Hello,

We make field and orchard sprayers and sell them through farm dealers. Contractors now ask those dealers for a drone that travels in a van and opens at the field's edge. Please design the airframe of a six-rotor crop-spraying drone, with folding arms, landing gear and a 16 litre tank. We plan 3,000 a year. Dealers add rotor units, battery, pump and flight controller, and replace broken outer arms with hand tools.

It carries 16 kg of liquid and a 44.4 V battery of 6 kg, up to 210 x 130 x 100 mm. Frame and tank together may weigh 7.9 kg. Each rotor unit lifts up to 147 N and draws 17.5 A in hover, or 63 A for some seconds at full thrust. It clamps on a round tube, 40 mm outside and 37 mm inside, with its axis 28 mm beyond the tube's end and its leads inside. The propellers sweep 762 mm and must stay 40 mm apart.

Folded, without rotor units, it must stand within 1150 x 1000 mm and 680 mm high. One person should open and lock all arms in two minutes without tools, and feel no play at the rotors. We need a filling opening of at least 100 mm, and a joint for 12 mm hose at least 120 mm above the ground. The pump sits on four M4 points, 60 x 80 mm apart. Leave places for a radar, a camera and lamps.

It meets pesticide, liquid fertiliser, dust and sun at 0 to 45 °C. The electrics must withstand splashing to IPX4 (IEC 60529).

Our aim is a factory cost of 320 euros without the dealers' parts. We have moulding presses, lathes, mills, presses, sheet-metal and tube shops, welding and an assembly line. Suppliers cover castings, forgings, extrusions, composites, rubber, hollow plastics, circuit boards, springs and surface treatment.

Regards,
Product manager, sprayers

# The design

**1. What one rotor does to its arm**

Six propellers on a ring stand as far from each other as from the centre. At 814 mm radius they clear each other by 814 - 762 = 52 mm. Full thrust then bends each arm by 147 N x (814 - 375) mm = 65 N m at a hinge 375 mm out, and loads the hub with 147 x (814 - 92) = 106 N m about the arm's inner end. Take-off mass is about 38 kg, so six rotors give 882 / 373 = 2.4 times the weight. Everything hung from the frame must bear that.

**2. Getting 1.6 m into a van**

Rigid arms would measure 1572 mm over opposite tube ends, which is too wide. Arms folding straight down would end about 545 - 411 = 134 mm above the ground, with motors and blades in the stubble.

So each arm folds level by 113° and lies across its neighbour's hinge, in a closed ring of about 1012 x 888 mm. A clip on each inner arm holds the next arm's tube. The price is an order of work: to open one arm, the next is swung out a little first.

**3. A hinge that must not rattle**

The pivot alone can't hold the arm steady. Its eye is 37.7 mm high with 0.2 mm clearance on the M5 screw, which would let the rotor rise and fall by 0.2 / 37.7 x 439 = 2.3 mm. A side latch would leave that clearance in the load path.

Instead, fork and knuckle each end in a threaded half shell. Closed, they form one round nose, and a hand-turned sleeve wedges them together on two cones about 47 mm apart. The bending there, 62 N m, becomes about 1.3 kN at each cone. The 6 mm pitch keeps the turning short, and 2 mm of spare travel takes up wear and moulding scatter. Released, the sleeve stays on the outer arm, where an O-ring drags on the tube.

**4. Carbon outside, aluminium inside**

The motor seat asks for a round 40/37 mm tube. In stock carbon it weighs 115 g; the same tube in aluminium weighs 200 g, half a kilogram more for six.

The inner tube has to take screws. Carbon would save another half kilogram, but it needs bonded threaded fittings. The cost aim decides for an eight-sided aluminium extrusion, with beads inside that hold the threads. Its weakest section is at the 10 mm plug holes: 70 N m x 20 mm / 20,900 mm⁴ = 67 MPa, ignoring the fork's help and the local peak, against about 275 MPa yield.

**5. Six bending moments round an open middle**

Two carbon plates with machined clamps would be light, but they need many pieces and leave the wiring open to spray. At 3,000 a year one glass-filled nylon moulding pays for its tool. Saddles press the tubes into troughs, without play. The ribs on which the tubes end are joined by six more into a ring round the central well. I estimate 57 MPa in this ring at full thrust, still to be tested.

**6. Liquid below, battery between**

A tank on top of the body could stand on shorter legs, but it would have to come off for every job on the controller or the motor leads. Slung below, it still leaves the frame 614 mm high, within the limit of 680 mm. The tank therefore hangs between the legs by a ledge in each flank, on four M6 bolts, each loaded by about 140 N at 2.4 g. The battery lies on a plate on the tank, with 122 mm of headroom.

Legs of 20 x 1 mm aluminium tube lean out by 20° to skids 588 mm apart. They hold the hose barb's tip 134 mm above the ground.

**7. 387 A in a wet place**

Hover takes 6 x 17.5 + 9 = 114 A, and full thrust 6 x 63 + 9 = 387 A. In 25 mm² leads that is 15.5 A/mm², which warms them by 1.2 K a second when cold and 1.5 K when hot: acceptable for seconds only. A four-layer heavy-copper board in the well feeds six XT90 sockets, and fused outlets for pump and controller. The rotor supply has no fuse, because a blown one drops the aircraft.

The canopy and the lower cover close on soft foam. The main leads leave through a rubber gland to an anti-spark plug between the right legs, with M12 sockets for pump and signals beside it.

**Making the pieces**

- *Body, forks, knuckles, clamps, sockets, tees, clips:* PA6-GF30, injection moulded; thin ribs, and draft on the deep walls. The body's mouths and cable ways are drilled, which saves six long slides in the mould.
- *Lock sleeve, caps:* moulded with a plain bore; the thread is turned, which saves unscrewing cores.
- *Canopy and nose panel:* ASA, moulded, for sun.
- *Tank:* HDPE, rotationally moulded for an even wall. Its necks are injection moulded for true threads and spin-welded in.
- *Inner tubes:* extruded, sawn, drilled, tapped, anodised. *Legs, skids, braces:* sawn tube, anodised.
- *Pivot:* stainless steel screw, cold-headed with a rolled thread, in turned brass bushes.
- *Battery plate:* laser-cut aluminium. *Controller deck:* routed laminate.
- *Collars, gland, cushions:* pressed EPDM. *Foam seals:* die-cut.
- *Bought:* carbon tube, connectors, straps, inserts, rivets, O-rings, vent valve, strainer, ISO screws and nuts.

**Assembly and service**

1. Set the inserts in the body; fit leg sockets and both landing-gear sides.
2. Build the inner arms with forks and collars; push them to their stops, screw and clamp them.
3. Fit the power board, the loom with its plugs and gland, and the cover.
4. Bond and rivet the outer tubes into their knuckles, add the sleeves, pin the arms in the forks, fit the clips.
5. Fit nose panel, deck, seal and canopy, which is screwed from below.
6. Complete the tank, slide it in from the nose and bolt it up.

To replace an outer arm, the dealer takes off canopy and deck, unplugs and draws out the motor lead, and removes one pivot screw and nut.

**Check against the brief**

- *16 litres, 16 kg:* the volume is to be tested by filling the first tanks; the hangers are to be load-tested.
- *Mass 7.9 kg:* missed. I estimate 8.8 kg. The aluminium inner tubes account for about 0.5 kg of the excess. To meet the limit they must become carbon with bonded threaded fittings, which leaves 8.8 - 0.5 = 8.3 kg, and a further 0.4 kg has to be worked out of the walls of tank and body, though not out of the ring round the well. As this strains the cost aim, would you rather accept 8.8 kg?
- *147 N a rotor:* to be tested on the nylon hinge, sleeve and hub and on the glued joint; the inner tube stays below yield even if the plug holes' edges treble its 67 MPa to 201 MPa, but needs a fatigue test there, and smaller holes or a thicker wall if it cracks.
- *Motor seat:* met, a 40/37 mm tube that ends 28 mm short of the rotor's axis.
- *17.5 A and 63 A a rotor:* to be tested for heat. The sockets are rated at 45 A, and 90 A for a minute; the battery plug at 250 A, and 500 A for 10 s.
- *Propeller gap 40 mm:* met, 52 mm.
- *Folded size:* met, about 1012 x 888 mm and 614 mm high, within 1150 x 1000 x 680 mm.
- *Two minutes, no tools:* no tools needed; the time is to be tested.
- *No play:* to be tested, also after the nylon has crept and worn.
- *Filling opening 100 mm:* met, 110 mm.
- *Hose joint 120 mm up:* met, 134 mm.
- *Landing gear:* not shown for a hard landing. Standing laden, each leg is bent at its socket by 373 / 4 N x 164 mm = 15 N m, or about 56 MPa, ignoring a slight relief from the tank's weight; drop tests must show whether its 1 mm wall is enough.
- *Battery:* met for 210 x 130 x 100 mm; the plate is 250 mm long at its full width, with 150 mm between the strap slots and 122 mm of height.
- *Pump, radar, camera, lamps:* met, with four M4 inserts 60 x 80 mm apart for the pump and six for the radar on the tank, and knock-outs in the nose.
- *Arm replacement:* met with hand tools, though canopy and deck must come off.
- *IPX4:* to be tested. The canopy seal is squeezed least at the side lobes, by an estimated 0.4 mm, and the motor leads cross each folded hinge in the open. If the lobes leak, they need screws of their own.
- *Chemicals, sun and 0 to 45 °C:* to be tested. Fertiliser containing ammonia can crack stressed brass, so the pivot screws are stainless steel, which is harder to head and costs a little more. The pivots' brass bushes and the tank's brass inserts, which hold pump and battery plate, need a soak test; any that crack must become stainless steel too.
- *320 euros:* not costed. Stock carbon tube, extruded inner arms, moulded joints and turned threads serve it, but the pieces, tools and labour have to be added up before any mould is ordered.

**What comes next**

The model that follows doesn't have the lighter inner tubes, tank and body asked for above.

1. Get your answer on the weight. It holds up the release of the inner arms and of the moulds for tank and body.
2. Redraw what that answer alters, add up the cost before any mould is ordered, and weigh the first frame.
3. Soak the hinge and the tank's inserts in fertiliser and do the other tests named in the check above. No airframe goes to dealers before all are passed.

design.py (build123d, millimetres) builds the pieces and their assembly, and ends with product, the parts list, where each made piece names the folder of its shop programs. Its other words: bodies: what moves as one, the first standing still; joins: how the copies of a body hold; joints: a tree, each at 0 in the pose drawn; after: joints that move first; holds_by: the pair that keeps a setting, or hand, or load; stops: copies that meet at the end of a range; order: each copy with the way it comes from, and how far; show: about six seconds of the product at work; comes_out: pulls right out; slings: cloth or cord fast to two bodies; in_place: wound, tied or threaded where it sits; limbs: a latch, tab or flap that bends as part of its piece; carries: the load of its use; yearly: how many are made in a year; spec: the ratings, loads, sizes and flows of such a product; lead: screwed in along its way; tools: tool points with their payload; harnesses: wires and cables with their ends, holds and runs, cut to length. Part 1 of 3:

FILE: design.py
"""Ring-folding six-arm crop-spraying airframe, 16 litre class, as sold: folded, with open motor seats.

The nose is +y. Rotor units, pump, battery and flight controller are the buyer's; the frame has their seats and sockets.
"""
from collections import namedtuple
from functools import cache
from math import cos, hypot, radians, sin, tan

from build123d import *


DRAFT = 0.6
M3_CLEAR, M4_CLEAR, M6_CLEAR = 3.4, 4.5, 6.6
LEAD_IN, DRILL_POINT = 0.5, tan(radians(31))
SEAT_PLAY, LEG_PLAY = 0.25, 0.2
RUBBER_GRIP = 0.8  # by which rubber pieces are tight on their diameter

# Arms
ARMS = 6
ARM_Z = 545
PIVOT_R, PIVOT_OFFSET = 375, 33
FOLD = 113
ROTOR_R, ROTOR_OVERHANG = 814, 28  # axis of the buyer's rotor unit, from the centre and from the tube's end
ROOT_FACE = 174
ROOT_STOP = 92
ROOT_SCREWS = (108, 142)
ROOT_MOUTH, MOUTH_DEPTH, MOUTH_RIB = 42.5, 18, 162  # passes the tube's corners
SADDLE_SPAN, SADDLE_FOOT, SADDLE_TOP, SADDLE_GAP = (96, 154), 10, 28, 1  # the clamp over each root
SADDLE_ROWS = (102, 148)
SADDLE_SCREWS = [(u, v) for u in SADDLE_ROWS for v in (-25.5, 25.5)]
TUBE, TUBE_WALL, TUBE_CORNER = 40, 1.5, 8
CABLE_BORE = TUBE - 2 * TUBE_WALL
INNER_WALL, BEAD_W, BEADS = 1.2, 6, [(0, 3.2), (90, 4.7)]  # the extrusion's wall, and the beads under its tapped holes by angle and depth
INNER_END, OUTER_START, OUTER_END = -3, 3, ROTOR_R - ROTOR_OVERHANG - PIVOT_R  # from the pivot
LAND_W = 6  # guide lands in the fork's drafted seat
GLUE_BORE = 40.5
RIVET_D, RIVET_HEAD, RIVET_X, RIVET_ANGLES, RIVET_SINK = 4, 7.5, 47.5, (45, 135), 2  # the countersinks pass through the thread
BUNG_X, BUNG_T, BUNG_HOLE = -18, 10, 6
COLLAR_D, COLLAR_L, COLLAR_RIBS = 51, 6, 36
SPIGOT_D, SPIGOT_L, SPIGOT_SEAT = 45, 2.2, 2.4  # the collar's spigot, which the tube squeezes into a seat in the body's mouth, and that seat's depth

# Fold hinge: x along the arm from the pivot, which lies on the -y side
FORK_START, FORK_AF, FORK_BEAD, FORK_BEAD_L = -69, 48, 1, 4
FORK_SCREWS, FORK_BOSS_D, FORK_SINK_D, FORK_SINK = (-56, -24), 8, 6.1, 1.7  # button heads, sunk flush in low bosses
PLUG_X, PLUG_HOLE, PLUG_D = -40, 10, 14
BAND_X0, BAND_X1, BAND_Y = -3, 11, 27
BUTT_X = 0
LUG_Z0, LUG_Z1, LUG_X0, LUG_Y, WEB_Y = 19, 26, -19, -43, -15
LUG_POCKETS = [
    [(-16.5, -40), (-7.5, -40), (-7.5, -34), (-16.5, -33)],
    [(-16.5, -31), (-7.5, -32), (-6.3, -29), (-14, -22.5), (-16.5, -26)],
    [(-12.6, -21), (-4.9, -27.4), (-2, -26), (-5.5, -12.5)],
    [(0, -25.8), (2.2, -26), (4, -12), (-3.5, -12)],
    [(4.2, -26.8), (8.8, -30), (8.8, -12), (6, -12)],
    [(5.2, -40.5), (7.5, -40), (8.8, -38), (8.8, -32.5), (6.4, -31)],
    [(-5.9, -41), (3.6, -41), (3.6, -38.9), (-5.9, -38.9)],
    [(-1.2, -10.4), (2.2, -10.4), (2.2, -3), (-1.2, -3)],
    [(-1, 3), (9, 3), (9, 15), (-1, 15)],
]
EYE_R, EYE_BORE, EYE_PLAY = 8, 5.2, 0.15
WEB_POCKETS = [(3.7, 7.2, -28.8, -23), (3.9, 8, -21.4, -14)]
CHEEK_X, CHEEK_Z = (-18, -14, -10), (-19.2, -9.6, 0, 9.6, 19.2)  # ribs of the block between the lugs
BUSH_D, BUSH_PRESS, BUSH_FLANGE_D, BUSH_FLANGE_T, PIVOT_BORE = 8, 0.08, 12, 0.8, 5.1
PIVOT_HEAD_D, PIVOT_HEAD_H, PIVOT_HEAD_EDGE, PIVOT_CROWN_D, PIVOT_DOME_R = 12, 1.8, 0.7, 4.4, 15
PIVOT_D, PIVOT_L, PIVOT_THREAD_L, PIVOT_KEY, PIVOT_KEY_DEPTH = 5, 62, 12, 2.5, 1.8
BARREL_R, BARREL_END, CRADLE_PLAY = 21.8, 70, 0.03
NOSE_R, NOSE_TIP_R, NOSE_CONE, NOSE_END = 24.4, 24.1, 60, 65
HEEL_R, HEEL_END = 25.1, 17  # the small end of the second cone, at the shells' root
TAPER = (NOSE_R - NOSE_TIP_R) / (NOSE_END - NOSE_CONE)
PITCH, HALF_TURNS, THREAD_START, THREAD_H, THREAD_CREST, THREAD_PLAY = 6, 13, 19, 1.2, 1.4, 0.25
SLEEVE_L, SLEEVE_R, SLEEVE_STEP_R, SLEEVE_GRIP, SLEEVE_FLUTES = 69, 29.5, 27, 48, 36
SLEEVE_RELIEF = (39.5, 48.5)  # run-out of the turned thread
DRAG_CORD, DRAG_GROOVE_D, DRAG_GROOVE = 1.5, 42.6, (64.5, 66.5)  # the O-ring in the sleeve's neck
SLEEVE_LOCKED, SLEEVE_PARKED = 13, 115
TAKE_UP = SLEEVE_LOCKED - BAND_X1  # the sleeve can go this much further up its cone, for moulding scatter and wear
LOCK_TURN = 360 * (SLEEVE_PARKED - SLEEVE_LOCKED) / PITCH

# Parking clip
CLIP_X, CLIP_Y = (BAND_X0 + BAND_X1) / 2, 38
CLIP_W, CLIP_H, CLIP_WRAP, CLIP_TIP = 11, 44, 66, 14
JAW_W, JAW_OFFSET = 14, -6
CLIP_FINGER, FINGER_TAPER = 2.6, 0.9  # mean thickness, and what it gains toward the root
CLIP_KNUCKLE, CLIP_BORE = (5, 14), 4.2
CLIP_WASHER_T, CLIP_WASHER_GAP = 2, 1.6
CLIP_SWING = (-36, 157)
FINGER_BACK, FINGER_Z, FINGER_OPEN = 6, 20.5, 7.5  # the middle of a finger's bend, from the jaw's centre, and the angle that lets the tube by
CLIP_BASE_T, CLIP_BASE_SCREW = 3, 19

# Body: z from the arms' plane
WALL, RIB, WEB = 2.7, 1.6, 1.25
BODY_RIM, BODY_CHINE, BODY_BOTTOM, BODY_CHAMFER = 30, -26, -48, 14
BODY_END, TAIL_Y, TAIL_Z = 188, -200, 10
BODY_SIDE = [(63, -164.5), (135, -123), (144, -62), (ROOT_FACE, -40)]
TAIL_PANEL, TAIL_CORNER, END_W = 34, (53.5, -197), 56
TAIL_RIM_W = 48.5  # the rim narrows under the canopy's cheeks
LOBE_TUCK = 6.5  # the side lobes narrow downward
BOX_W, BOX_WALL = 31, 2  # half width and side wall of the ribbed box round each socket
STOP_RIB = ROOT_STOP - RIB / 2 - (BODY_RIM + TUBE / 2) * tan(radians(DRAFT))  # the rib on which each tube ends
STOP_BACKING = WALL - RIB  # by which that rib, as part of the hub's ring, is thicker toward the well
SOCKET_R = TUBE / 2 + 3.3
CABLE_WAY = 32  # mouths and cable ways are drilled, as slides can't leave at 60 degrees
WELL, WELL_CORNER, WELL_MOUTH_R = 70, 12, 58
BOSS_R = 81  # bosses for deck and cover
PAD_T = 3.5
BAY_RIBS = (WELL + 6, 110, 138, 173)
PANEL_SCREWS, PANEL_Z = [(-14, 12), (14, 12)], 2
PANEL = [(-48, -24), (48, -24), (54, -16), (54, 8), (44, 24), (-44, 24), (-54, 8), (-54, -16)]
PANEL_DEPTH = 11
LAMP_AT, LAMP_D, LAMP_SINK, LAMP_RECESS = (35, 1), 20, 1.5, [(22, -12), (60, -20), (60, 16), (27, 16), (22, 10)]

# Canopy. Rows: y, crown height, crest x and z, width of the ledge in the flank, shoulder height
CANOPY_WALL = 2
CANOPY_SEAL_T, CANOPY_GAP = 3, 1.8  # soft foam, 14 kPa at a quarter's squeeze, which follows the rim between the screws
SEAL_EDGES, SEAL_LIP = (0.7, 4.1), 2.8  # of the seal and of the lip that presses it, from the body's rim inward
CANOPY_RIM = BODY_RIM + CANOPY_GAP
CANOPY_ROWS = [
    (-205, 42.5, 118, 42, 2, 40),
    (-155, 48.5, 113, 46, 2, 44),
    (-105, 55, 108, 51, 2, 48),
    (-55, 61.5, 103, 58, 2, 46.5),
    (-5, 66, 99, 63, 3, 45),
    (45, 68.5, 94, 65, 8, 45),
    (95, 69, 88, 66, 10, 45),
    (145, 58, 77, 56, 9, 44),
    (195, 35, 55, 33.5, 2, 29),
]
CREST_BLEND = 4
GATE_W, GATE_H = 20, 1.5
CANOPY_TAIL, CHEEK_END, TAIL_LEAN, VISOR_Z = (50, -190), 84, 31, 12
CANOPY_LEANS = [31, 27, 16, 20, 16, 20, 16, 30, 20]  # of the bevels, from the cheek to the nose
CANOPY_LAP, VISOR_GAP = 0.3, 0.4  # over the body's rim, and from its tail
# The canopy is screwed from below, through hollow towers of the body whose cups locate its bosses
CANOPY_SCREWS = [(0, -160), (0, 160), *((x, y) for x in (-123, 123) for y in (-108, 108))]
CANOPY_BOSS_D, CANOPY_BOSS_Z = 7.4, 25.5
TOWER_D, TOWER_BORE, TOWER_SEAT, TOWER_CUP = 10.6, 7.2, 23, 1.5

# Power distribution
BOARD_APOTHEM, BOARD_T, BOARD_TOP, BOARD_SCREW_R = 66, 2, -28, 68
TERMINALS = [(14, -13), (14, 13)]
SOCKET_CIRCLE, FUSE_CIRCLE, FUSE_ANGLES, FUSE_PEG = 46, 43, (210, 150), 2.7
POST_D, POST_H, POST_HOLE, RING_T, WAVE_T = 18, 7, 11, 2, 0.5
SEAL_T, SEAL_GAP = 2, 1.4
COVER_T, COVER_TOP = 2, BODY_BOTTOM - SEAL_GAP
# The leads leave sideways in a lane under the right arm, clear of the battery bay
LANE_W, LANE_TOP, LANE_END = 54, -35, 124
LEAD_Z = (LANE_TOP + BODY_BOTTOM) / 2
GLAND_HOLES, GLAND_LIP = [(-21, 5.4), (-9, 8.6), (9, 8.6), (21, 4.6)], 1.5  # y and bore for pump lead, battery leads and signal lead
BRACKET_X, BRACKET_T, BRACKET_W, BRACKET_H, PLUG_Z = 146, 2.5, 100, 27, -62.5
LANE_BOSS_Y = 28.4
BRACKET_SCREWS = [(131, -LANE_BOSS_Y), (131, LANE_BOSS_Y)]
# Flanged connectors: the body's width and height, its length before and behind the panel's back, the pitch of screws and of poles
Connector = namedtuple("Connector", "w h front back screws poles")
BATTERY_PLUG, SOCKET, FLANGE_T = Connector(40, 20, 8, 18, 50, 18), Connector(18.6, 11.4, 4, 12, 25, 7.2), 3.5  # QS12 and XT60E-F
ROUND_SOCKET_Y, ROUND_SOCKET_D, ROUND_SOCKET_BACK = 40, 12, 10  # M12 circular sockets
DECK_APOTHEM, DECK_T, DECK_SOCKET = 88, 2, (0, -48)
DECK_SLOTS = [(x, y) for x in (-44, 44) for y in (-24, 24)] + [(0, 48)]

# Landing gear: heights run along the leg from the skid's axis
SKID_X, SKID_L, LEG_Y, LEAN = 294, 504, 72, 20
LEG_D = 20
LEG_WALL = 1
CUSHION_D, CUSHION_L, CUSHION_END = 30, 46, 5
SKID_Z = CUSHION_D / 2
LEG_TOP = (ARM_Z + BODY_CHINE - SKID_Z) / cos(radians(LEAN))
BRACE_AT, BRACKET_AT = 150, 332
CLAMP_R, EAR_T, EAR_AT, SLIT = 12.8, 10, 17, 2
TEE_RUN, TEE_BRANCH, TEE_FLOOR, TEE_EAR, TEE_PAD = 34, 42, 12.5, 35, 14
FOOT_T, FOOT_L, FOOT_SLIT, FOOT_GRIP, FOOT_EARS = 4, 58, 28, 26, (39, 51)
FOOT_SCREWS = [(x, y) for x in (-8, 19) for y in (-20, 20)]
FOOT_BOLT = sum(FOOT_EARS) / 2  # cross bolt through socket and leg
HANGER_H, HANGER_EARS = 36, (-9, 9)  # the tank bracket's collar
SHELF_T, SHELF_W, NUT_WAY = 4.5, 16.4, 10.4  # its shelf, whose gussets keep the tank bolt's nut from turning

# Tank, in the product's frame. Each facet: three points of the +x side, anticlockwise from outside
TANK_WALL, TANK_EDGE, TANK_LIP = 3, 7, 2.8
TANK_W, TANK_TOP, TANK_DECK, TANK_SUMP = 172.5, 384, 368, 182
TANK_FACETS = [
    [(0, -220, 279), (99, -220, 279), (0, -187, 360)],
    [(0, -187, 360), (99, -187, 360), (0, -166, TANK_TOP)],
    [(133, -220, 279), (TANK_W, -168, 279), (TANK_W, -168, 309)],
    [(146, -200, 331), (TANK_W, -168, 312), (147, -150, TANK_TOP)],
    [(114, -220, 259), (TANK_W, -168, 273), (133, -220, 268)],
    [(0, -220, 259), (0, -30, TANK_SUMP), (99, -220, 259)],
    [(TANK_W, 0, 262), (44, 0, TANK_SUMP), (TANK_W, 99, 262)],
    [(0, 265, 298), (99, 265, 298), (0, 50, TANK_SUMP)],
    [(TANK_W, 90, 264), (40, 28, TANK_SUMP), (40, 265, 300)],
    [(TANK_W, 130, 279), (66, 240, 279), (66, 240, 309)],
    [(80, 216, 279), (28, 265, 279), (28, 265, 309)],
    [(TANK_W, 130, 298), (72, 234, 340), (118, 130, TANK_TOP)],
]
TANK_Y, SHOULDER_X = (-220, 265), 125.5
TANK_FLANK = 14  # from the legs' axes
LEDGE_Z, LEDGE_T, LEDGE_X, LEDGE_Y = 305, 25, 141, 94  # the ledge in each flank, by which the tank hangs
HANG_X, HANG_HOLE, SPACER_D, HANG_WASHER = 156, 14, 8, (22, 6.6, 2)  # the holes leave room for the tank's 1% of scatter
SPACER_L = LEDGE_T - 1  # each bolt squeezes the ledge down to its spacer; the ledge is drawn at its free thickness
STRAP_ROOM, STRAP_ROWS, STRAP_X, STRAP_SLOT = 5, (-101, -12, 77), (77, 87), (36, 4)
STRAP_W, STRAP_T = 25, 1.2
FILLER_TILT, FILLER_SEAT = 10, (0, 194, 361)
# Necks: diameter and height; the thread's pitch, first crest, height and crest width; the cap's play a side
Neck = namedtuple("Neck", "d h pitch start ridge crest play hole")
FILLER_NECK, OUTLET_NECK, NECK_TURNS = Neck(120, 34, 6, 16.5, 2.4, 1.2, 0.7, 114), Neck(40, 22, 5, 7, 1.6, 1, 0.3, 38), 2
NECK_WALL, NECK_FLANGE = 3, 4
CAP_BORE_R = FILLER_NECK.d / 2 + FILLER_NECK.play
CAP_RELIEF = (2.8, 8.3)  # run-out of the turned thread
OUTLET_BORE, OUTLET_SKIRT, HOSE_BARB = 24, 20, 12
PAD_DEPTH, PAD_POINTS = 3, [(s * x, y) for s in (-1, 1) for x, y in ((36, 12), (42, 36), (36, 60))]
PUMP_DEPTH, PUMP_POINTS = 5, [(x, y) for x in (30, 90) for y in (-40, 40)]  # the pump's seat, under the tail
# Self-tapping inserts for plastics, by their inner thread: the outer thread, its pitch, the length, and the blind socket's bore
# They are screwed in, as the rotational mould can't hold inserts
TankInsert = namedtuple("TankInsert", "d pitch length socket")
TANK_INSERTS = {4: TankInsert(7, 2.5, 10, 5.4), 5: TankInsert(8, 1, 10, 7)}
SOCKET_SPARE, SOCKET_END_R = 2.5, 2  # room for the chips under each insert
PLATE_W, PLATE_Y, PLATE_T, PLATE_SCREWS = 206, (-137, 113), 1.5, (-146, 105)
CAP_WALL, CAP_SKIRT, CAP_LOBES, CAP_BACKING = 2.6, 22, 12, 1.7
GASKET_T, FILLER_GAP, OUTLET_GAP = 4, 2.8, 3.5  # free, and squeezed under each cap
BAND_Z, BAND_H, BAND_T, BAND_GAP, BAND_EAR, BAND_GRIP = 8, 9.6, 1.6, 10, 3, 0.2  # the tether's band round the filler neck
BAND_SCREW_Y = FILLER_NECK.d / 2 + 8
TETHER_T, TETHER_W, TETHER_TAIL, TETHER_CURL, TETHER_REACH, VENT_D = 1.2, 16, 6, 1.7, 74, 14
VENT_CORD, VENT_GAP = 2, 1.6
CAP_TOP = FILLER_NECK.h + FILLER_GAP + CAP_WALL

UP = (Align.CENTER, Align.CENTER, Align.MIN)
DOWN = (Align.CENTER, Align.CENTER, Align.MAX)
ARM_ANGLES = [360 / ARMS * k for k in range(ARMS)]


# ---- Outlines and plain solids

def polar(r, angle):
    return r * cos(radians(angle)), r * sin(radians(angle))


def rect(x0, x1, y0, y1):
    return [(x0, y0), (x1, y0), (x1, y1), (x0, y1)]


def both_sides(half):
    return half + [(-x, y) for x, y in reversed(half) if x]


def cells(lines):
    """The spans between ribs that stand on the given lines."""
    return [(a + RIB / 2, b - RIB / 2) for a, b in zip(lines, lines[1:])]


def inset(points, by):
    """An anticlockwise outline moved inward, by one distance or by one for each edge."""
    lines = []
    for k, ((x0, y0), (x1, y1)) in enumerate(zip(points, points[1:] + points[:1])):
        length = hypot(x1 - x0, y1 - y0)
        a, b = (y0 - y1) / length, (x1 - x0) / length
        lines.append((a, b, a * x0 + b * y0 + (by[k] if isinstance(by, list) else by)))
    return [((c * e - b * f) / (a * e - b * d), (a * f - c * d) / (a * e - b * d))
            for (a, b, c), (d, e, f) in zip(lines[-1:] + lines[:-1], lines)]


def stack(*levels):
    """A flat-faceted solid through (z, outline) levels whose edges are parallel."""
    rings = [[(x, y, z) for x, y in points] for z, points in sorted(levels)]
    loops = [rings[0][::-1], rings[-1]]
    for low, high in zip(rings, rings[1:]):
        loops += [[low[k - 1], low[k], high[k], high[k - 1]] for k in range(len(low))]
    return Solid(Shell([Face(Wire.make_polygon(loop)) for loop in loops]))


def prism(points, z0, z1, draft=DRAFT):
    """An outline at z0 that narrows toward z1."""
    return stack((z0, points), (z1, inset(points, abs(z1 - z0) * tan(radians(draft)))))


def block(x0, x1, y0, y1, z0, z1):
    return Solid.make_box(x1 - x0, y1 - y0, z1 - z0, Plane((x0, y0, z0)))


def post(x, y, d, z0, z1, draft=0.0):
    """A round boss or hole, d across at z0, that widens toward z1."""
    base = Plane((x, y, z0), x_dir=(1, 0.4, 0), z_dir=(0, 0, z1 - z0))
    if not draft:
        return Solid.make_cylinder(d / 2, abs(z1 - z0), base)
    return Solid.make_cone(d / 2, d / 2 + abs(z1 - z0) * tan(radians(draft)), abs(z1 - z0), base)


def spun(profile):
    """A solid of revolution about z from (r, z) points."""
    return Solid.revolve(Face(Wire.make_polygon([(r, 0, z) for r, z in profile])), 360, Axis.Z)


def octagon(across, corner):
    with BuildSketch(mode=Mode.PRIVATE) as section:
        RegularPolygon(across / 2, 8, major_radius=False, rotation=22.5)
        fillet(section.vertices(), corner)
    return section.sketch


def hexagon(apothem):
    return [polar(apothem / cos(radians(30)), a + 30) for a in ARM_ANGLES]


@cache
def tube_seat(length):
    """The room for an inner tube, from its stop along z: drafted, with a parallel land and its lead-in on each flat."""
    r = (TUBE + SEAT_PLAY) / 2
    with BuildPart() as seat:
        loft([Plane.XY.offset(z) * octagon(2 * (r + more), TUBE_CORNER) for z, more in ((0, 0.05), (length, length * tan(radians(DRAFT))))], ruled=True)
        land = prism([(r, -1), (r + 2, -1), (r + 2, length + 1), (r + 1, length + 1), (r, length - 3)], -LAND_W / 2, LAND_W / 2, 0)
        with PolarLocations(0, 8):
            add(Plane.XZ * land, mode=Mode.SUBTRACT)
    return seat.part


def leg_bore(z0, z1, through=False):
    """A seat for 20 mm tube along z, with a lead-in at z1, and at z0 too if it goes through."""
    r = (LEG_D + LEG_PLAY) / 2
    start = [(r + LEAD_IN, z0), (r, z0 + LEAD_IN)] if through else [(r, z0)]
    return spun([(0, z0), *start, (r, z1 - LEAD_IN), (r + LEAD_IN, z1), (0, z1)])


# ---- Body and canopy

FLANK = BODY_SIDE + [(x, -y) for x, y in reversed(BODY_SIDE)]
BODY_PLAN = both_sides([(TAIL_PANEL, TAIL_Y), TAIL_CORNER, *FLANK, (END_W, BODY_END)])
RIM_PLAN = both_sides([(TAIL_RIM_W, -BODY_END), *FLANK, (END_W, BODY_END)])
CANOPY_SIDE = inset(RIM_PLAN, -CANOPY_LAP)[2:10]
CANOPY_CHEEK = (CHEEK_END, CANOPY_SIDE[0][1] - (CANOPY_SIDE[0][0] - CHEEK_END) * tan(radians(30)))
CANOPY_PLAN = both_sides([CANOPY_TAIL, CANOPY_CHEEK, *CANOPY_SIDE])
CHEEK = Plane(Plane((*CANOPY_TAIL, CANOPY_RIM), x_dir=Vector(CANOPY_CHEEK) - Vector(CANOPY_TAIL)).location * Rot(X=90 - CANOPY_LEANS[0]))
TAIL_SLOPE = Plane((0, TAIL_Y, TAIL_Z), x_dir=(1, 0, 0), z_dir=(0, TAIL_Z - BODY_RIM, -BODY_END - TAIL_Y))
FOOT_X = SKID_X - LEG_TOP * sin(radians(LEAN))
FOOT_HOLES = [(s * (FOOT_X + x), s * (leg + y)) for s in (1, -1) for leg in (-LEG_Y, LEG_Y) for x, y in FOOT_SCREWS]
BOARD_SCREWS = [polar(BOARD_SCREW_R, a) for a in range(30, 360, 60)]
DECK_SCREWS = [polar(BOSS_R, a) for a in (60, 120, 240, 300)]
COVER_SCREWS = [*(polar(BOSS_R, a) for a in ARM_ANGLES[1:]), (BOSS_R, -LANE_BOSS_Y), (BOSS_R, LANE_BOSS_Y)]
WALL_BOSSES = COVER_SCREWS[-2:] + BRACKET_SCREWS  # they stand on the walls of the leads' lane
LEG_BAYS = (-60, 60, 120, 240)


def bay(margin=0.0):
    """The wedge between the two arm boxes on either side of +y."""
    near, side = WELL + WALL - margin, BOX_W + BOX_WALL - margin
    beside_arm = lambda u: tuple(Vector(u, side).rotate(Axis.Z, 60))[:2]
    return both_sides([(0, near / cos(radians(30))), beside_arm(near), beside_arm(250)])


def hub_rib():
    """Across the bay on +y. Six of them join the tubes' stop ribs into a ring, which carries the arms' bending round the well."""
    end = Vector(STOP_RIB - STOP_BACKING / 2, BOX_W + BOX_WALL / 2).rotate(Axis.Z, 60)
    return prism(rect(-end.X, end.X, end.Y - BOX_WALL / 2, end.Y + BOX_WALL / 2), BODY_RIM, BODY_CHINE, -DRAFT)


def socket_outside():
    r, flat = SOCKET_R, 9.6
    half = [(flat, -r), (r, -flat), (r + 0.15, 0), (r, flat), (flat, r)]
    return Plane.YZ * prism(both_sides(half), WELL, ROOT_FACE, 0)


def trough(u0, u1, r):
    """From the rim down to the lower half of an octagon, between two ribs."""
    flat, slope = r * tan(radians(22.5)), tan(radians(DRAFT))
    level = lambda z, half: (z, rect(u0 + (BODY_RIM - z) * slope, u1 - (BODY_RIM - z) * slope, -half, half))
    return stack(level(BODY_RIM, r + (BODY_RIM + flat) * slope), level(-flat, r), level(-r, flat))


def arm_box_pockets():
    """What is cored out above and below the trough of one arm, which lies along x."""
    inner, outer, side = WELL + WALL - RIB / 2, ROOT_FACE - WALL + RIB / 2, BOX_W + RIB / 2
    chamfer_top, stop_back = ROOT_FACE - BODY_CHAMFER - 1.5, STOP_RIB - STOP_BACKING
    with BuildPart() as above:
        add([prism(rect(*u, *v), BODY_RIM, WEB)
             for u in cells([inner, stop_back]) + cells([STOP_RIB, *SADDLE_ROWS, MOUTH_RIB, outer])
             for v in ((-BOX_W, 1 - SOCKET_R), (SOCKET_R - 1, BOX_W))])
        add([post(u, v, 9, BODY_RIM, 0, DRAFT) for u, v in SADDLE_SCREWS], mode=Mode.SUBTRACT)
        add([trough(*u, TUBE / 2) for u in cells([inner, BOSS_R, stop_back]) + cells([STOP_RIB, MOUTH_RIB, outer])])
        add(prism(rect(*cells([STOP_RIB, MOUTH_RIB])[0], -BOX_W, BOX_W), BODY_RIM, SADDLE_FOOT - SADDLE_GAP))
    with BuildPart() as below:
        add([prism(rect(*u, *v), BODY_BOTTOM, -WEB)
             for u in cells([inner, *ROOT_SCREWS, chamfer_top]) for v in cells([-side, -16, 0, 16, side])])
        add([prism(rect(*u, *v), BODY_BOTTOM, -WEB)
             for u in cells([chamfer_top, outer]) for v in cells([-side, -19, -11.4, -3.8, 3.8, 11.4, 19, side])])
        add(socket_outside(), mode=Mode.SUBTRACT)
        add([post(u, 0, 13, BODY_BOTTOM, -20, DRAFT) for u in ROOT_SCREWS], mode=Mode.SUBTRACT)
        add([post(u, v, 8.4, -7.5, 0, DRAFT) for u, v in SADDLE_SCREWS], mode=Mode.SUBTRACT)
    return [*above.solids(), *below.solids()]


def body_room(wall):
    """What lies inside the body's outer wall, from the rim down to the chine."""
    rim = inset(RIM_PLAN, wall)
    lean = (BODY_RIM - BODY_CHINE) * tan(radians(DRAFT))
    return stack((BODY_RIM, rim), (0, inset(rim, lean / 2)),
                 (BODY_CHINE, inset(rim, [LOBE_TUCK if k in (3, 5, 13, 15) else lean for k in range(len(rim))])))


def tail_chamfers(wall):
    """What the tail's upper corners give up to the canopy's cheeks."""
    right = CHEEK * block(-15, 25, -30, 10, -CANOPY_WALL - VISOR_GAP - wall, 10)
    return [right, right.mirror(Plane.YZ)]


def bay_pockets():
    """What is cored out between the arm boxes."""
    with BuildPart() as above:
        add([Rot(Z=a) * prism(bay(), BODY_RIM, BODY_CHINE + PAD_T) for a in LEG_BAYS])
        add([Rot(Z=a) * prism(bay(), BODY_RIM, WEB) for a in (0, 180)])
        add(body_room(WALL), mode=Mode.INTERSECT)
        add([prism(rect(-160, 160, y - RIB / 2, y + RIB / 2), 10, BODY_CHINE, -DRAFT) for y in (-LEG_Y, LEG_Y)], mode=Mode.SUBTRACT)
        add([Rot(Z=a) * hub_rib() for a in ARM_ANGLES], mode=Mode.SUBTRACT)
    with BuildPart() as below:
        add([prism(rect(*x, *y), BODY_BOTTOM, -WEB) for y in cells(BAY_RIBS[:3]) for x in cells([-70, 0, 70])])
        add([prism(rect(*x, *y), BODY_BOTTOM, -WEB) for y in cells(BAY_RIBS[2:]) for x in cells([-58, -18, 18, 58])])
        add(prism(bay(), BODY_BOTTOM, 0), mode=Mode.INTERSECT)
        add([prism(rect(*x, BAY_RIBS[-1] + RIB / 2, BODY_END - WALL), BODY_BOTTOM, -WEB) for x in cells(range(-42, 43, 12))])
        near, far = BAY_RIBS[-1] + RIB / 2, BODY_END - WALL
        corner = prism([(42.8, near), (57.2, near), (54, far), (42.8, far)], BODY_BOTTOM, -WEB)
        add([corner, corner.mirror(Plane.YZ)])
    with BuildPart() as tail:
        add([prism(rect(*x, TAIL_Y + WALL + 2.5 * (abs(sum(x)) > 60), -BODY_END), BODY_BOTTOM, BODY_RIM) for x in cells(range(-48, 49, 12))])
        corners = [prism([(48.6, -195), (51.6, -194.6), (53.5, -BODY_END), (48.6, -BODY_END)], BODY_BOTTOM, BODY_RIM),
                   prism([(49.2, -184.5), (53.4, -184.5), (55.3, -177.5), (53.5, -177.5)], -2 * WEB, BODY_RIM - WALL)]
        add(corners + [corner.mirror(Plane.YZ) for corner in corners])
        split(bisect_by=TAIL_SLOPE.offset(-WALL), keep=Keep.BOTTOM)
        add(tail_chamfers(WALL), mode=Mode.SUBTRACT)
    return [*above.solids(), *below.solids(), *(Rot(Z=180) * s for s in below.solids()), *tail.solids()]


def body_moulding():
    slope = tan(radians(DRAFT))
    chine = inset(BODY_PLAN, [LOBE_TUCK if k in (4, 6, 14, 16) else -BODY_CHINE * slope for k in range(len(BODY_PLAN))])
    with BuildPart() as body:
        add(stack((BODY_BOTTOM, inset(chine, BODY_CHAMFER)), (BODY_CHINE, chine),
                  (0, BODY_PLAN), (BODY_RIM, inset(BODY_PLAN, BODY_RIM * slope))))
        split(bisect_by=TAIL_SLOPE, keep=Keep.BOTTOM)
        add(tail_chamfers(0), mode=Mode.SUBTRACT)
        # Seams of the tail lamp's blank
        with Locations((-TAIL_PANEL, TAIL_Y), (TAIL_PANEL, TAIL_Y)):
            Box(1.5, 1.5, 2 * BODY_RIM, rotation=(0, 0, 45), mode=Mode.SUBTRACT)
        # Central well with the board's ledge, and the recesses for the leg sockets
        well = prism(hexagon(WELL), BODY_RIM, BOARD_TOP + WALL)
        add([well.fillet(WELL_CORNER, well.edges().group_by(Axis.Z)[1]), prism(hexagon(WELL), BODY_BOTTOM, BOARD_TOP),
             post(0, 0, 2 * WELL_MOUTH_R, BODY_BOTTOM, 0)], mode=Mode.SUBTRACT)
        add([Rot(Z=a) * prism(bay(), BODY_BOTTOM, BODY_CHINE) for a in LEG_BAYS], mode=Mode.SUBTRACT)
        add(bay_pockets(), mode=Mode.SUBTRACT)
        pockets = arm_box_pockets()
        with PolarLocations(0, ARMS):
            add(pockets, mode=Mode.SUBTRACT)
        add(prism(rect(WELL - 2, LANE_END, -LANE_W / 2, LANE_W / 2), BODY_BOTTOM, LANE_TOP), mode=Mode.SUBTRACT)
        # Towers for the canopy, and bosses for deck, board, cover and plug bracket
        add([*(post(x, y, TOWER_D, CANOPY_BOSS_Z + TOWER_CUP, BODY_CHINE + 1 if x else 0, DRAFT) for x, y in CANOPY_SCREWS),
             *(post(x, y, 8, BODY_RIM, 1 - SOCKET_R, DRAFT) for x, y in DECK_SCREWS),
             *(post(x, y, 6.5, BOARD_TOP + 10, BOARD_TOP + 1, DRAFT) for x, y in BOARD_SCREWS),
             *(post(x, y, 8, BODY_BOTTOM, 0.6 - SOCKET_R, DRAFT) for x, y in COVER_SCREWS[:-2]),
             *(post(x, y, 8, BODY_BOTTOM, 0, DRAFT) for x, y in WALL_BOSSES)])
        add([*(post(x, y, CANOPY_BOSS_D + 0.6, CANOPY_BOSS_Z, BODY_RIM, 15) for x, y in CANOPY_SCREWS),
             *(post(x, y, M3_CLEAR + 0.2, TOWER_SEAT, CANOPY_BOSS_Z) for x, y in CANOPY_SCREWS),
             *(post(x, y, TOWER_BORE, TOWER_SEAT, BODY_CHINE - 1, DRAFT) for x, y in CANOPY_SCREWS),
             *(post(x, y, 4, BODY_RIM, BODY_RIM - 10) for x, y in DECK_SCREWS),
             *(post(x, y, 3.8, BODY_RIM - 10, -5, -DRAFT) for x, y in DECK_SCREWS),
             *(post(x, y, 2.4, BOARD_TOP, 0) for x, y in BOARD_SCREWS),
             *(post(x, y, 4, BODY_BOTTOM, BODY_BOTTOM + 10) for x, y in COVER_SCREWS + BRACKET_SCREWS),
             *(post(*at, 3.8, BODY_BOTTOM + 10, -7 if at in DECK_SCREWS else -SOCKET_R, -DRAFT) for at in COVER_SCREWS[:-2]),
             *(post(x, y, 3.8, BODY_BOTTOM + 10, -WEB, -DRAFT) for x, y in WALL_BOSSES),
             *(Rot(Z=a) * post(u, v, 5, SADDLE_FOOT, -5.5) for u, v in SADDLE_SCREWS for a in ARM_ANGLES),
             *(post(x, y, M4_CLEAR, BODY_CHINE, 0) for x, y in FOOT_HOLES),
             *(post(*polar(u, a), M4_CLEAR, BODY_BOTTOM, 0) for u in ROOT_SCREWS for a in ARM_ANGLES),
             *(post(*polar(u, a), 9.6, -SOCKET_R, BODY_BOTTOM, DRAFT) for u in ROOT_SCREWS for a in ARM_ANGLES),
             *(Plane.XZ * post(x, z + PANEL_Z, M3_CLEAR, -BODY_END - 1, 5 - BODY_END) for x, z in PANEL_SCREWS)], mode=Mode.SUBTRACT)
        # Knock-out for the camera's lead
        add(Plane.XZ * post(0, PANEL_Z + 12, 10, -BODY_END - 1, 1.7 - BODY_END), mode=Mode.SUBTRACT)
    return body.part


def make_body():
    moulding = body_moulding()
    with BuildPart() as body:
        add(moulding)
        with PolarLocations(0, ARMS):
            r, floor = ROOT_MOUTH / 2, ROOT_FACE - MOUTH_DEPTH
            seat, step = SPIGOT_D / 2, ROOT_FACE - SPIGOT_SEAT
            add(Plane.YZ * spun([(0, WELL - 2), (CABLE_WAY / 2, WELL - 2), (CABLE_WAY / 2, floor - (r - CABLE_WAY / 2) * DRILL_POINT),
                                 (r, floor), (r, step - (seat - r) * DRILL_POINT), (seat, step),
                                 (seat, ROOT_FACE - LEAD_IN), (seat + LEAD_IN, ROOT_FACE), (0, ROOT_FACE)]), mode=Mode.SUBTRACT)
    return body.part


def make_root_clamp():
    """A saddle that wedges the tube's upper flanks and presses it into the body's trough."""
    (u0, u1), r = SADDLE_SPAN, TUBE / 2
    flank = lambda across, z: (across / cos(radians(45)) - z, z)
    with BuildPart() as clamp:
        add(Plane.YZ * prism(both_sides([flank(SOCKET_R, SADDLE_FOOT), flank(SOCKET_R, SOCKET_R)]), u0, u1, 0))
        add(prism(rect(u0, u1, -BOX_W, BOX_W), SADDLE_FOOT, SADDLE_TOP), mode=Mode.INTERSECT)
        add([prism(rect(u + x, u + x + 3.1, -v, v), SADDLE_FOOT, SADDLE_TOP) for u, v in SADDLE_SCREWS if v > 0 for x in (-4.6, 1.5)])
        add([post(u, v, 9.6, SADDLE_TOP, SADDLE_FOOT, DRAFT) for u, v in SADDLE_SCREWS])
        add(Plane.YZ * prism(both_sides([flank(r, SADDLE_FOOT), flank(r, r + 0.3)]), u0, u1, 0), mode=Mode.SUBTRACT)
        add([post(u, v, M4_CLEAR, SADDLE_FOOT, SADDLE_TOP, DRAFT) for u, v in SADDLE_SCREWS], mode=Mode.SUBTRACT)
    return clamp.part


VISOR_DROP = CANOPY_RIM - VISOR_Z
VISOR_HEM = Plane((0, CANOPY_CHEEK[1], CANOPY_RIM), z_dir=(0, -VISOR_DROP, CANOPY_CHEEK[1] - CANOPY_TAIL[1] + VISOR_DROP * tan(radians(TAIL_LEAN))))


def bevelled(plan, leans, wall, z0, z1):
    """Flat facets that lean in from an outline at the canopy's rim, or with a wall their inner faces."""
    return stack(*((z, inset(plan, [(z - CANOPY_RIM) * tan(radians(a)) + wall / cos(radians(a)) for a in leans])) for z in (z0, z1)))


@cache
def canopy_form(wall):
    """The canopy's outside, or with a wall its inside: a crowned loft, bevelled all round."""
    with BuildPart() as form:
        for k, (y, crown, crest_x, crest_z, ledge, shoulder) in enumerate(CANOPY_ROWS):
            before, after = CANOPY_ROWS[max(k - 1, 0)], CANOPY_ROWS[min(k + 1, len(CANOPY_ROWS) - 1)]
            rise = (after[1] - before[1]) / (after[0] - before[0])
            step = shoulder + 0.4 * (crest_z - shoulder)
            half = [(190, 0), (190, shoulder - 9), (crest_x + 18 + ledge, shoulder), (crest_x + 12 + ledge, step),
                    (crest_x + 12, step), (crest_x, crest_z), (0, crest_z + 0.5)]
            thickness = wall * hypot(1, rise)
            *flank, crest, middle = (Vector(p) for p in inset(both_sides(half), thickness)[:len(half)])
            low, high = (crest + (p - crest).normalized() * CREST_BLEND for p in (flank[-1], middle))
            with BuildSketch(Plane.XZ.offset(-y)):
                with BuildLine():
                    Polyline(*flank, low)
                    blend = TangentArc(low, high, tangent=crest - low)
                    mirror(about=Plane.YZ)
                    Spline(high, (0, crown - thickness), (-high.X, high.Y), tangents=(blend % 1, ((blend % 1).X, -(blend % 1).Y)))
                    Line((-flank[0].X, flank[0].Y), flank[0])
                make_face()
        loft()
        leans = [*CANOPY_LEANS, 20, *CANOPY_LEANS[::-1], TAIL_LEAN]
        add(bevelled(CANOPY_PLAN, leans, wall, VISOR_Z if wall else CANOPY_RIM, 70), mode=Mode.INTERSECT)
    return form.part


def canopy_bosses(top):
    """The bosses for the inserts reach below the canopy's rim, into the cups of the body's towers."""
    return [post(x, y, CANOPY_BOSS_D, CANOPY_BOSS_Z, top, DRAFT) for x, y in CANOPY_SCREWS]


def canopy_room():
    """The hollow under the canopy, less the wall that presses the seal and the bosses for its inserts."""
    inside = canopy_form(CANOPY_WALL)
    with BuildPart() as room:
        add(block(-200, 200, -220, 200, 0, CANOPY_RIM))
        add(prism(inset(RIM_PLAN, SEAL_LIP), CANOPY_RIM, 70, 1))
        cheek = prism([(55.5, -178.5), (57, -179.8), (75, -160), (74, -158.9), (63.5, -165)], CANOPY_RIM, 45, 1)
        add([cheek, cheek.mirror(Plane.YZ)])
        add(canopy_bosses(70), mode=Mode.SUBTRACT)
        add([post(x, y, 4, CANOPY_BOSS_Z, CANOPY_BOSS_Z + 8) for x, y in CANOPY_SCREWS])
        add([post(x, y, 3.8, CANOPY_BOSS_Z + 8, 70, -DRAFT) for x, y in CANOPY_SCREWS])
        add(inside, mode=Mode.INTERSECT)
    return room.part


def canopy_visor():
    """The tail facet and both cheeks run on down over the body."""
    with BuildPart() as visor:
        add(bevelled(both_sides([CANOPY_TAIL, CANOPY_CHEEK]), [CANOPY_LEANS[0], 0, CANOPY_LEANS[0], TAIL_LEAN], 0, VISOR_Z - 1, CANOPY_RIM))
        split(bisect_by=VISOR_HEM)
    return visor.part


def make_canopy():
    outside, visor, room = canopy_form(0), canopy_visor(), canopy_room()
    with BuildPart() as canopy:
        add([outside, visor, *canopy_bosses(CANOPY_RIM)])
        add(block(-GATE_W / 2, GATE_W / 2, BODY_END - 1, BODY_END + 0.4, CANOPY_RIM, CANOPY_RIM + GATE_H))  # land for the gate
        add(room, mode=Mode.SUBTRACT)
    return canopy.part


CANOPY_SEAL = [inset(RIM_PLAN, edge) for edge in SEAL_EDGES]


def make_canopy_seal():
    with BuildPart() as seal:
        with BuildSketch():
            Polygon(*CANOPY_SEAL[0], align=None)
            Polygon(*CANOPY_SEAL[1], align=None, mode=Mode.SUBTRACT)
        extrude(amount=CANOPY_SEAL_T)
    return seal.part


def lamp_eyes(wall):
    right = prism(inset(LAMP_RECESS, -wall / 2), PANEL_DEPTH - LAMP_SINK - wall, PANEL_DEPTH, -35)
    return [right, right.mirror(Plane.YZ)]


def make_camera_panel():
    """The nose's blank, with knock-outs for a camera and, in two sunk eyes, for lamps."""
    with BuildPart() as panel:
        add(prism(PANEL, 0, PANEL_DEPTH, 12))
        fillet(panel.edges().group_by(Axis.Z)[-1], 1.2)
        add(lamp_eyes(0), mode=Mode.SUBTRACT)
        add(block(-2, 2, PANEL[0][1] - 0.1, PANEL[0][1] + 1, 0, GATE_H))  # land for the gate
        add(prism(inset(PANEL, COVER_T), 0, PANEL_DEPTH - COVER_T, 12).cut(*lamp_eyes(COVER_T)), mode=Mode.SUBTRACT)
        add([post(x, y, 10.6, 0, PANEL_DEPTH - 1, 1) for x, y in PANEL_SCREWS])
        add([post(x, y, 6.8, COVER_T, PANEL_DEPTH, 1) for x, y in PANEL_SCREWS], mode=Mode.SUBTRACT)
        add([post(x, y, M3_CLEAR, 0, COVER_T) for x, y in PANEL_SCREWS], mode=Mode.SUBTRACT)
        add([post(s * LAMP_AT[0], LAMP_AT[1], LAMP_D, PANEL_DEPTH - LAMP_SINK - 0.6, PANEL_DEPTH - LAMP_SINK, 30) for s in (1, -1)], mode=Mode.SUBTRACT)
        add(post(0, -2, 14, PANEL_DEPTH - 0.6, PANEL_DEPTH, 70), mode=Mode.SUBTRACT)
    return panel.part


# ---- Power distribution

def make_power_board():
    with BuildPart() as board:
        with BuildSketch():
            Polygon(*hexagon(BOARD_APOTHEM), align=None)
            with Locations(*BOARD_SCREWS):
                Circle(1.6, mode=Mode.SUBTRACT)
            with Locations(*TERMINALS):
                Circle(POST_HOLE / 2, mode=Mode.SUBTRACT)
            with Locations(*[polar(FUSE_CIRCLE, a) for a in FUSE_ANGLES]):
                Circle(FUSE_PEG / 2, mode=Mode.SUBTRACT)
        extrude(amount=BOARD_T)
    return board.part


def make_board_cover():
    """A flat lid under the fuses and terminals; no lead passes through it."""
    with BuildPart() as cover:
        with BuildSketch() as flange:
            Polygon(*hexagon(WELL + 6), align=None)
            fillet(flange.vertices(), 8)
            with Locations(*[Pos(at) * Rot(Z=a) * Pos(X=-5) for at, a in zip(COVER_SCREWS, [*ARM_ANGLES[1:], 0, 0])]):
                SlotCenterToCenter(10, 12)
        extrude(amount=-COVER_T)
        # Pads that set the seal's squeeze, a stiffening rim that backs the gland, and a weep hole
        add([post(x, y, 8, SEAL_GAP, 0, 3) for x, y in COVER_SCREWS])
        add(prism(hexagon(WELL - 1.3), 0, SEAL_GAP, 3).cut(prism(hexagon(WELL - 3), SEAL_GAP, 0, 3)))
        with Locations(*COVER_SCREWS):
            Hole(M3_CLEAR / 2)
        Hole(1)
    return cover.part


def make_lead_gland():
    """Threaded on the leads when the loom is made, then slid into the notch of the well's wall, which is centred on z = 0."""
    half, top, groove = (LANE_W + RUBBER_GRIP) / 2, LANE_TOP - LEAD_Z, WALL / 2
    with BuildPart() as gland:
        add(block(-half, half, -top, top + RUBBER_GRIP / 2, -groove, groove))
        add(block(-half - GLAND_LIP, half + GLAND_LIP, -top, top, groove, groove + 2.5))
        mirror(about=Plane.XY)
        for y, bore in GLAND_HOLES:
            with Locations((y, 0)):
                Hole(bore / 2)
    return gland.part


COVER_SEAL = (hexagon(WELL + 4), hexagon(WELL - 1))


def make_cover_seal():
    with BuildPart() as seal:
        with BuildSketch():
            Polygon(*COVER_SEAL[0], align=None)
            Polygon(*COVER_SEAL[1], align=None, mode=Mode.SUBTRACT)
        extrude(amount=SEAL_T)
    return seal.part


def socket_window(size):
    """The cut-out and screw holes for a flanged connector."""
    with BuildSketch(mode=Mode.PRIVATE) as window:
        RectangleRounded(size.w + 0.4, size.h + 0.4, 2)
        with GridLocations(size.screws, 0, 2, 1):
            Circle(M3_CLEAR / 2)
    return window.sketch


def make_plug_bracket():
    """An angle between the right legs; its face lies on x = 0 and its foot under z = 0."""
    half, heel, face = BRACKET_W / 2, LANE_END - BRACKET_X, Plane.YZ * Pos(0, PLUG_Z - BODY_BOTTOM)
    with BuildPart() as bracket:
        add(prism([(heel, -BOX_W - 2), (-BRACKET_T, -half), (0, -half), (0, half), (-BRACKET_T, half), (heel, BOX_W + 2)], 0, -BRACKET_T - 1, 0))
        split(bisect_by=Plane(Pos(BRACKET_SCREWS[0][0] - BRACKET_X, 0, -BRACKET_T) * Rot(Y=DRAFT)))
        add(Plane.YZ * prism(both_sides([(half - 6, -BRACKET_H), (half, 6 - BRACKET_H), (half, 0)]), -BRACKET_T, 0, 0))
        add([post(x - BRACKET_X, y, M3_CLEAR, 0, -BRACKET_T - 1) for x, y in BRACKET_SCREWS], mode=Mode.SUBTRACT)
        extrude(face * socket_window(BATTERY_PLUG), -BRACKET_T, mode=Mode.SUBTRACT)
        add([face * post(s * ROUND_SOCKET_Y, 0, ROUND_SOCKET_D + 0.2, 0, -BRACKET_T) for s in (1, -1)], mode=Mode.SUBTRACT)
    return bracket.part


def make_controller_deck():
    window = socket_window(SOCKET)
    with BuildPart() as deck:
        with BuildSketch() as plate:
            RegularPolygon(DECK_APOTHEM, 12, major_radius=False, rotation=15)
            fillet(plate.vertices(), 10)
            with Locations(*DECK_SCREWS):
                Circle(M3_CLEAR / 2, mode=Mode.SUBTRACT)
            with Locations(*DECK_SLOTS):
                SlotOverall(30, 10, mode=Mode.SUBTRACT)
            with Locations(DECK_SOCKET):
                add(window, mode=Mode.SUBTRACT)
        extrude(amount=DECK_T)
    return deck.part


# ---- Arms

def inner_tube_section():
    with BuildSketch(mode=Mode.PRIVATE) as section:
        add(octagon(TUBE, TUBE_CORNER))
        add(octagon(TUBE - 2 * INNER_WALL, TUBE_CORNER - INNER_WALL), mode=Mode.SUBTRACT)
        for angle, wall in BEADS:
            crown, root, half = TUBE / 2 - wall, TUBE / 2 - INNER_WALL, BEAD_W / 2
            with PolarLocations(0, 2, start_angle=angle):
                Polygon((crown, -half), (root, -half - 0.5), (root, half + 0.5), (crown, half), align=None)
    return section.sketch


def make_inner_tube():
    """Along x, which counts from the aircraft's centre."""
    section = inner_tube_section()
    with BuildPart() as tube:
        extrude(Plane.YZ.offset(ROOT_STOP) * section, PIVOT_R + INNER_END - ROOT_STOP, dir=(1, 0, 0))
        add([post(u, 0, 4, 0, -TUBE) for u in ROOT_SCREWS], mode=Mode.SUBTRACT)
        with Locations((PIVOT_R + PLUG_X, 0)):
            Hole(PLUG_HOLE / 2)
        with Locations(*[Pos(PIVOT_R + x, 0) * Rot(X=a) for x in FORK_SCREWS for a in (0, 90)]):
            Hole(3 / 2)
    return tube.part


def make_tube_bung():
    """Closed-cell foam that shuts the arm's bore."""
    with BuildPart() as bung:
        with BuildSketch():
            add(octagon(TUBE - 2 * INNER_WALL + 1, TUBE_CORNER - 1))
            for angle, wall in BEADS:
                with PolarLocations(TUBE / 2, 2, start_angle=angle):
                    Rectangle(2 * wall - 1, BEAD_W, mode=Mode.SUBTRACT)
            Circle(BUNG_HOLE / 2, mode=Mode.SUBTRACT)
            Rectangle(TUBE, 1, rotation=37, align=(Align.MIN, Align.CENTER), mode=Mode.SUBTRACT)
        extrude(amount=BUNG_T)
    return bung.part


def make_root_collar():
    """Its back lies on the body at z = 0, and its spigot seals the mouth round the tube."""
    r = SPIGOT_D / 2
    with BuildPart() as collar:
        with BuildSketch():
            Circle(COLLAR_D / 2)
            with PolarLocations(COLLAR_D / 2 + 0.3, COLLAR_RIBS):
                Circle(1.1, mode=Mode.SUBTRACT)
        extrude(amount=COLLAR_L)
        add(spun([(0, -SPIGOT_L), (r - LEAD_IN, -SPIGOT_L), (r, LEAD_IN - SPIGOT_L), (r, 0), (0, 0)]))
        extrude(octagon(TUBE - RUBBER_GRIP, TUBE_CORNER), COLLAR_L, both=True, mode=Mode.SUBTRACT)
    return collar.part


def half_turn(root, crest, crest_width, pitch):
    """Half a turn of a right-hand 60 degree thread about z, from +x through +y."""
    top = crest_width / 2
    foot = top + abs(crest - root) * tan(radians(30))
    section = Face(Wire.make_polygon([(root, 0, -foot), (crest, 0, -top), (crest, 0, top), (root, 0, foot)]))
    return Solid.sweep(section, Wire([Edge.make_helix(pitch, pitch / 2, root)]), is_frenet=True)


def lock_thread(play):
    return half_turn(NOSE_R - 0.4, NOSE_R + THREAD_H + play, THREAD_CREST + 1.2 * play, PITCH)


def neck_thread(neck, play, half_turns):
    ridge = half_turn(neck.d / 2 - 0.3, neck.d / 2 + neck.ridge + play, neck.crest + 0.3 * bool(play), neck.pitch)
    return [Pos(Z=neck.start + k * neck.pitch / 2) * Rot(Z=180 * k) * ridge for k in half_turns]


def barrel(play, start, end):
    """The knuckle's barrel along x, or with play its cradle in the fork, which has draft for a slide."""
    return Plane.YZ * post(0, 0, 2 * (BARREL_R + play), start, end, DRAFT)


def heel_radius(x):
    return HEEL_R + TAPER * (HEEL_END - x)

def nose_shell(start, second):
    """One of the two threaded half shells that the sleeve wedges together at both ends: the fork's on +y, the second on -y."""
    ridge, bore_r = lock_thread(0), BARREL_R - 1
    with BuildPart() as shell:
        with BuildSketch(Plane.XZ):
            Polygon((bore_r, start), (heel_radius(start), start), (HEEL_R, HEEL_END), (NOSE_R, HEEL_END + 0.3),
                    (NOSE_R, NOSE_CONE), (NOSE_TIP_R, NOSE_END), (bore_r, NOSE_END), align=None)
        revolve(revolution_arc=180)
        with Locations(*[(0, 0, THREAD_START + k * PITCH / 2) for k in range(second, HALF_TURNS, 2)]):
            add(ridge)
    return Plane.YZ * Rot(Z=180 * second - 90) * shell.part


FORK_BOSSES = [Rot(X=a) * Pos(x, 0, FORK_AF / 2 + FORK_BEAD) for a in (0, 90, 180, 270) for x in FORK_SCREWS]


def make_hinge_fork():
    eye_room = -PIVOT_OFFSET + EYE_R + 1
    with BuildPart() as lug:
        with BuildSketch(Plane.XY.offset(LUG_Z1)) as plan:
            Polygon((LUG_X0, LUG_Y), (BAND_X1, LUG_Y), (BAND_X1, -6), (BAND_X0 + 0.5, -6), (LUG_X0 - 0.3, -25), align=None)
            fillet(plan.vertices().group_by(Axis.Y)[0], 5)
        extrude(amount=-LUG_Z1)
        split(bisect_by=Plane(Pos(0, WEB_Y, LUG_Z0) * Rot(X=-DRAFT)))
    with BuildPart() as fork:
        mouth = Plane.YZ.offset(FORK_START)
        extrude(mouth * octagon(FORK_AF + 2 * FORK_BEAD, TUBE_CORNER + 5), FORK_BEAD_L, dir=(1, 0, 0))
        chamfer(fork.edges().filter_by(Axis.X, reverse=True), 0.8)
        extrude(mouth * octagon(FORK_AF, TUBE_CORNER + 4), BAND_X0 + 1 - FORK_START, dir=(1, 0, 0))
        add([place * post(0, 0, FORK_BOSS_D, 0, -2 * FORK_BEAD) for place in FORK_BOSSES])
        add(prism([(BAND_X0 + 0.3, eye_room), (BAND_X1, eye_room), (BAND_X1, 0), (BAND_X1 - 0.3, BAND_Y), (BAND_X0 + 0.3, BAND_Y), (BAND_X0, 0)],
                  -LUG_Z1, LUG_Z1, 0))
        add([lug.part, lug.part.mirror(Plane.XY)])
        add(prism([(LUG_X0 + 0.3, LUG_Y + 3.5), (-EYE_R - 1.2, LUG_Y + 3.5), (-EYE_R - 1, eye_room), (BAND_X0 + 1, eye_room),
                   (BAND_X0 + 1, -11), (LUG_X0 - 0.05, -11)], -LUG_Z0 - 0.4, LUG_Z0 + 0.4, 0))
        split(bisect_by=Plane(Pos(BAND_X1, 0) * Rot(Z=-DRAFT) * Rot(Y=90)), keep=Keep.BOTTOM)
        add(nose_shell(BAND_X1 - 1, False))
        # Room for the knuckle's barrel and web to swing in
        cradle = BARREL_R + 0.3
        add([barrel(CRADLE_PLAY, BUTT_X, BARREL_END), block(BUTT_X, BAND_X1, WEB_Y, 0, -cradle, cradle),
             Plane.XZ * prism(rect(BUTT_X, BAND_X1, -LUG_Z0, LUG_Z0), -WEB_Y, -LUG_Y, -DRAFT)], mode=Mode.SUBTRACT)
        # Tube seat and cable way
        add(Plane((INNER_END, 0, 0), x_dir=(0, 1, 0), z_dir=(-1, 0, 0)) * tube_seat(INNER_END - FORK_START + 0.5), mode=Mode.SUBTRACT)
        add(Plane.YZ * post(0, 0, CABLE_BORE, INNER_END - 1, BUTT_X), mode=Mode.SUBTRACT)
        # Ribbed lugs and cored band
        keep = (Plane.YZ * post(0, 0, 2 * NOSE_R - 1, LUG_X0, BAND_X1), block(BUTT_X - 1.5, BAND_X1, WEB_Y - 1.5, 0, 0, cradle + 1.5))
        fans = [prism(points, LUG_Z1, LUG_Z0 + 2.2, 1).cut(*keep) for points in LUG_POCKETS]
        add(fans + [fan.mirror(Plane.XY) for fan in fans], mode=Mode.SUBTRACT)
        for z0, z1 in ((0.8, 7), (8.6, 14)):
            add([(Plane.XZ * prism(rect(*x, *z), -BAND_Y, -19, 1)).cut(keep[0])
                 for x in cells([BAND_X0 + 1, CLIP_X, BAND_X1 - 1]) for z in ((z0, z1), (-z1, -z0))], mode=Mode.SUBTRACT)
        add([Plane.XZ * prism(rect(x, x + 1.8, *z), -BAND_Y, -20, 1)
             for x in (BAND_X0 + 1.6, BAND_X1 - 3.4) for z in ((15.6, 22.5), (-22.5, -15.6))], mode=Mode.SUBTRACT)
        add([(Plane.XZ * prism(rect(-EYE_R, BUTT_X - 2.5, *z), -eye_room, 14, 1)).cut(keep[0])
             for z in ((9, 18.5), (-18.5, -9))], mode=Mode.SUBTRACT)
        add([(Plane.XZ * prism(rect(*x, *z), -LUG_Y - 3, 17)).cut(keep[0]) for x in cells(CHEEK_X) for z in cells(CHEEK_Z)], mode=Mode.SUBTRACT)
        # Holes for bushes, plugs, tube screws and the clip base's inserts
        with Locations((0, -PIVOT_OFFSET)):
            Hole(BUSH_D / 2)
        with Locations((PLUG_X, 0)):
            Hole(PLUG_HOLE / 2)
        with Locations(*FORK_BOSSES):
            CounterBoreHole(M3_CLEAR / 2, FORK_SINK_D / 2, FORK_SINK, depth=6)
        add([Plane.XZ * post(CLIP_X, z, 4, -BAND_Y, 10 - BAND_Y) for z in (-CLIP_BASE_SCREW, CLIP_BASE_SCREW)], mode=Mode.SUBTRACT)
    return fork.part


RIVETS = [Pos(X=RIVET_X) * Rot(X=a) * Pos(Z=NOSE_R - 0.4) for a in RIVET_ANGLES]  # their heads lie under the sleeve's bore


def rivet_holes():
    r, head = (RIVET_D + 0.1) / 2, RIVET_HEAD / 2
    return [place * spun([(0, RIVET_SINK), (head + RIVET_SINK, RIVET_SINK), (r, r - head), (r, -8), (0, -8)]) for place in RIVETS]


def make_hinge_knuckle(drilled=True):
    start, eye_z = BUTT_X + 0.2, LUG_Z0 - EYE_PLAY
    with BuildPart() as knuckle:
        with BuildSketch():
            Polygon((start, -PIVOT_OFFSET), (EYE_R - 0.1, -PIVOT_OFFSET), (BAND_X1 - 0.2, -25), (BAND_X1, -8), (start, -8), align=None)
        extrude(amount=eye_z, both=True)
        add(barrel(0, start, BARREL_END))
        chamfer(knuckle.edges().sort_by(Axis.X)[-1], LEAD_IN)
        split(bisect_by=Plane(Pos(start, -PIVOT_OFFSET - 1) * Rot(Z=-DRAFT) * Rot(Y=90)))
        add(post(0, -PIVOT_OFFSET, 2 * EYE_R, -eye_z, eye_z))
        add(nose_shell(BAND_X1 + 0.5, True))
        add(nose_shell(BAND_X1 - 1, True) & block(0, BAND_X1 + 0.5, -PIVOT_OFFSET, -8, -eye_z, eye_z))
        cored = [prism(rect(*pocket), eye_z, WEB).cut(barrel(0.8, 0, BAND_X1)) for pocket in WEB_POCKETS]
        add(cored + [pocket.mirror(Plane.XY) for pocket in cored], mode=Mode.SUBTRACT)
        # The seat is drilled out of its draft, which gives an even glue line on a face without moulding skin
        add(Plane.YZ * post(0, 0, TUBE - 1.4, OUTER_START, BARREL_END, DRAFT), mode=Mode.SUBTRACT)
        if drilled:
            r = GLUE_BORE / 2
            floor = [(x, OUTER_START + (x - TUBE / 2) * DRILL_POINT) for x in (0, r)]  # its cone centres the tube's end
            seat = spun([*floor, (r, BARREL_END - LEAD_IN), (r + LEAD_IN, BARREL_END), (0, BARREL_END)])
            add([Plane.YZ * seat, *rivet_holes()], mode=Mode.SUBTRACT)
        add(Plane.YZ * post(0, 0, CABLE_BORE, 0, OUTER_START), mode=Mode.SUBTRACT)
        with Locations((0, -PIVOT_OFFSET)):
            Hole(EYE_BORE / 2)
    return knuckle.part


def make_outer_tube():  # stock carbon tube; its end is the standard 40 mm motor seat
    with BuildPart() as tube:
        with BuildSketch(Plane.YZ.offset(OUTER_START)):
            Circle(TUBE / 2)
            Circle(CABLE_BORE / 2, mode=Mode.SUBTRACT)
        extrude(amount=OUTER_END - OUTER_START)
        add(rivet_holes(), mode=Mode.SUBTRACT)  # drilled through the knuckle's holes once the glue has set
    return tube.part


def nose_radius(z):
    """Of the cone that the locked sleeve wedges on, z from the sleeve's mouth."""
    return NOSE_R - TAPER * (z + SLEEVE_LOCKED - NOSE_CONE)
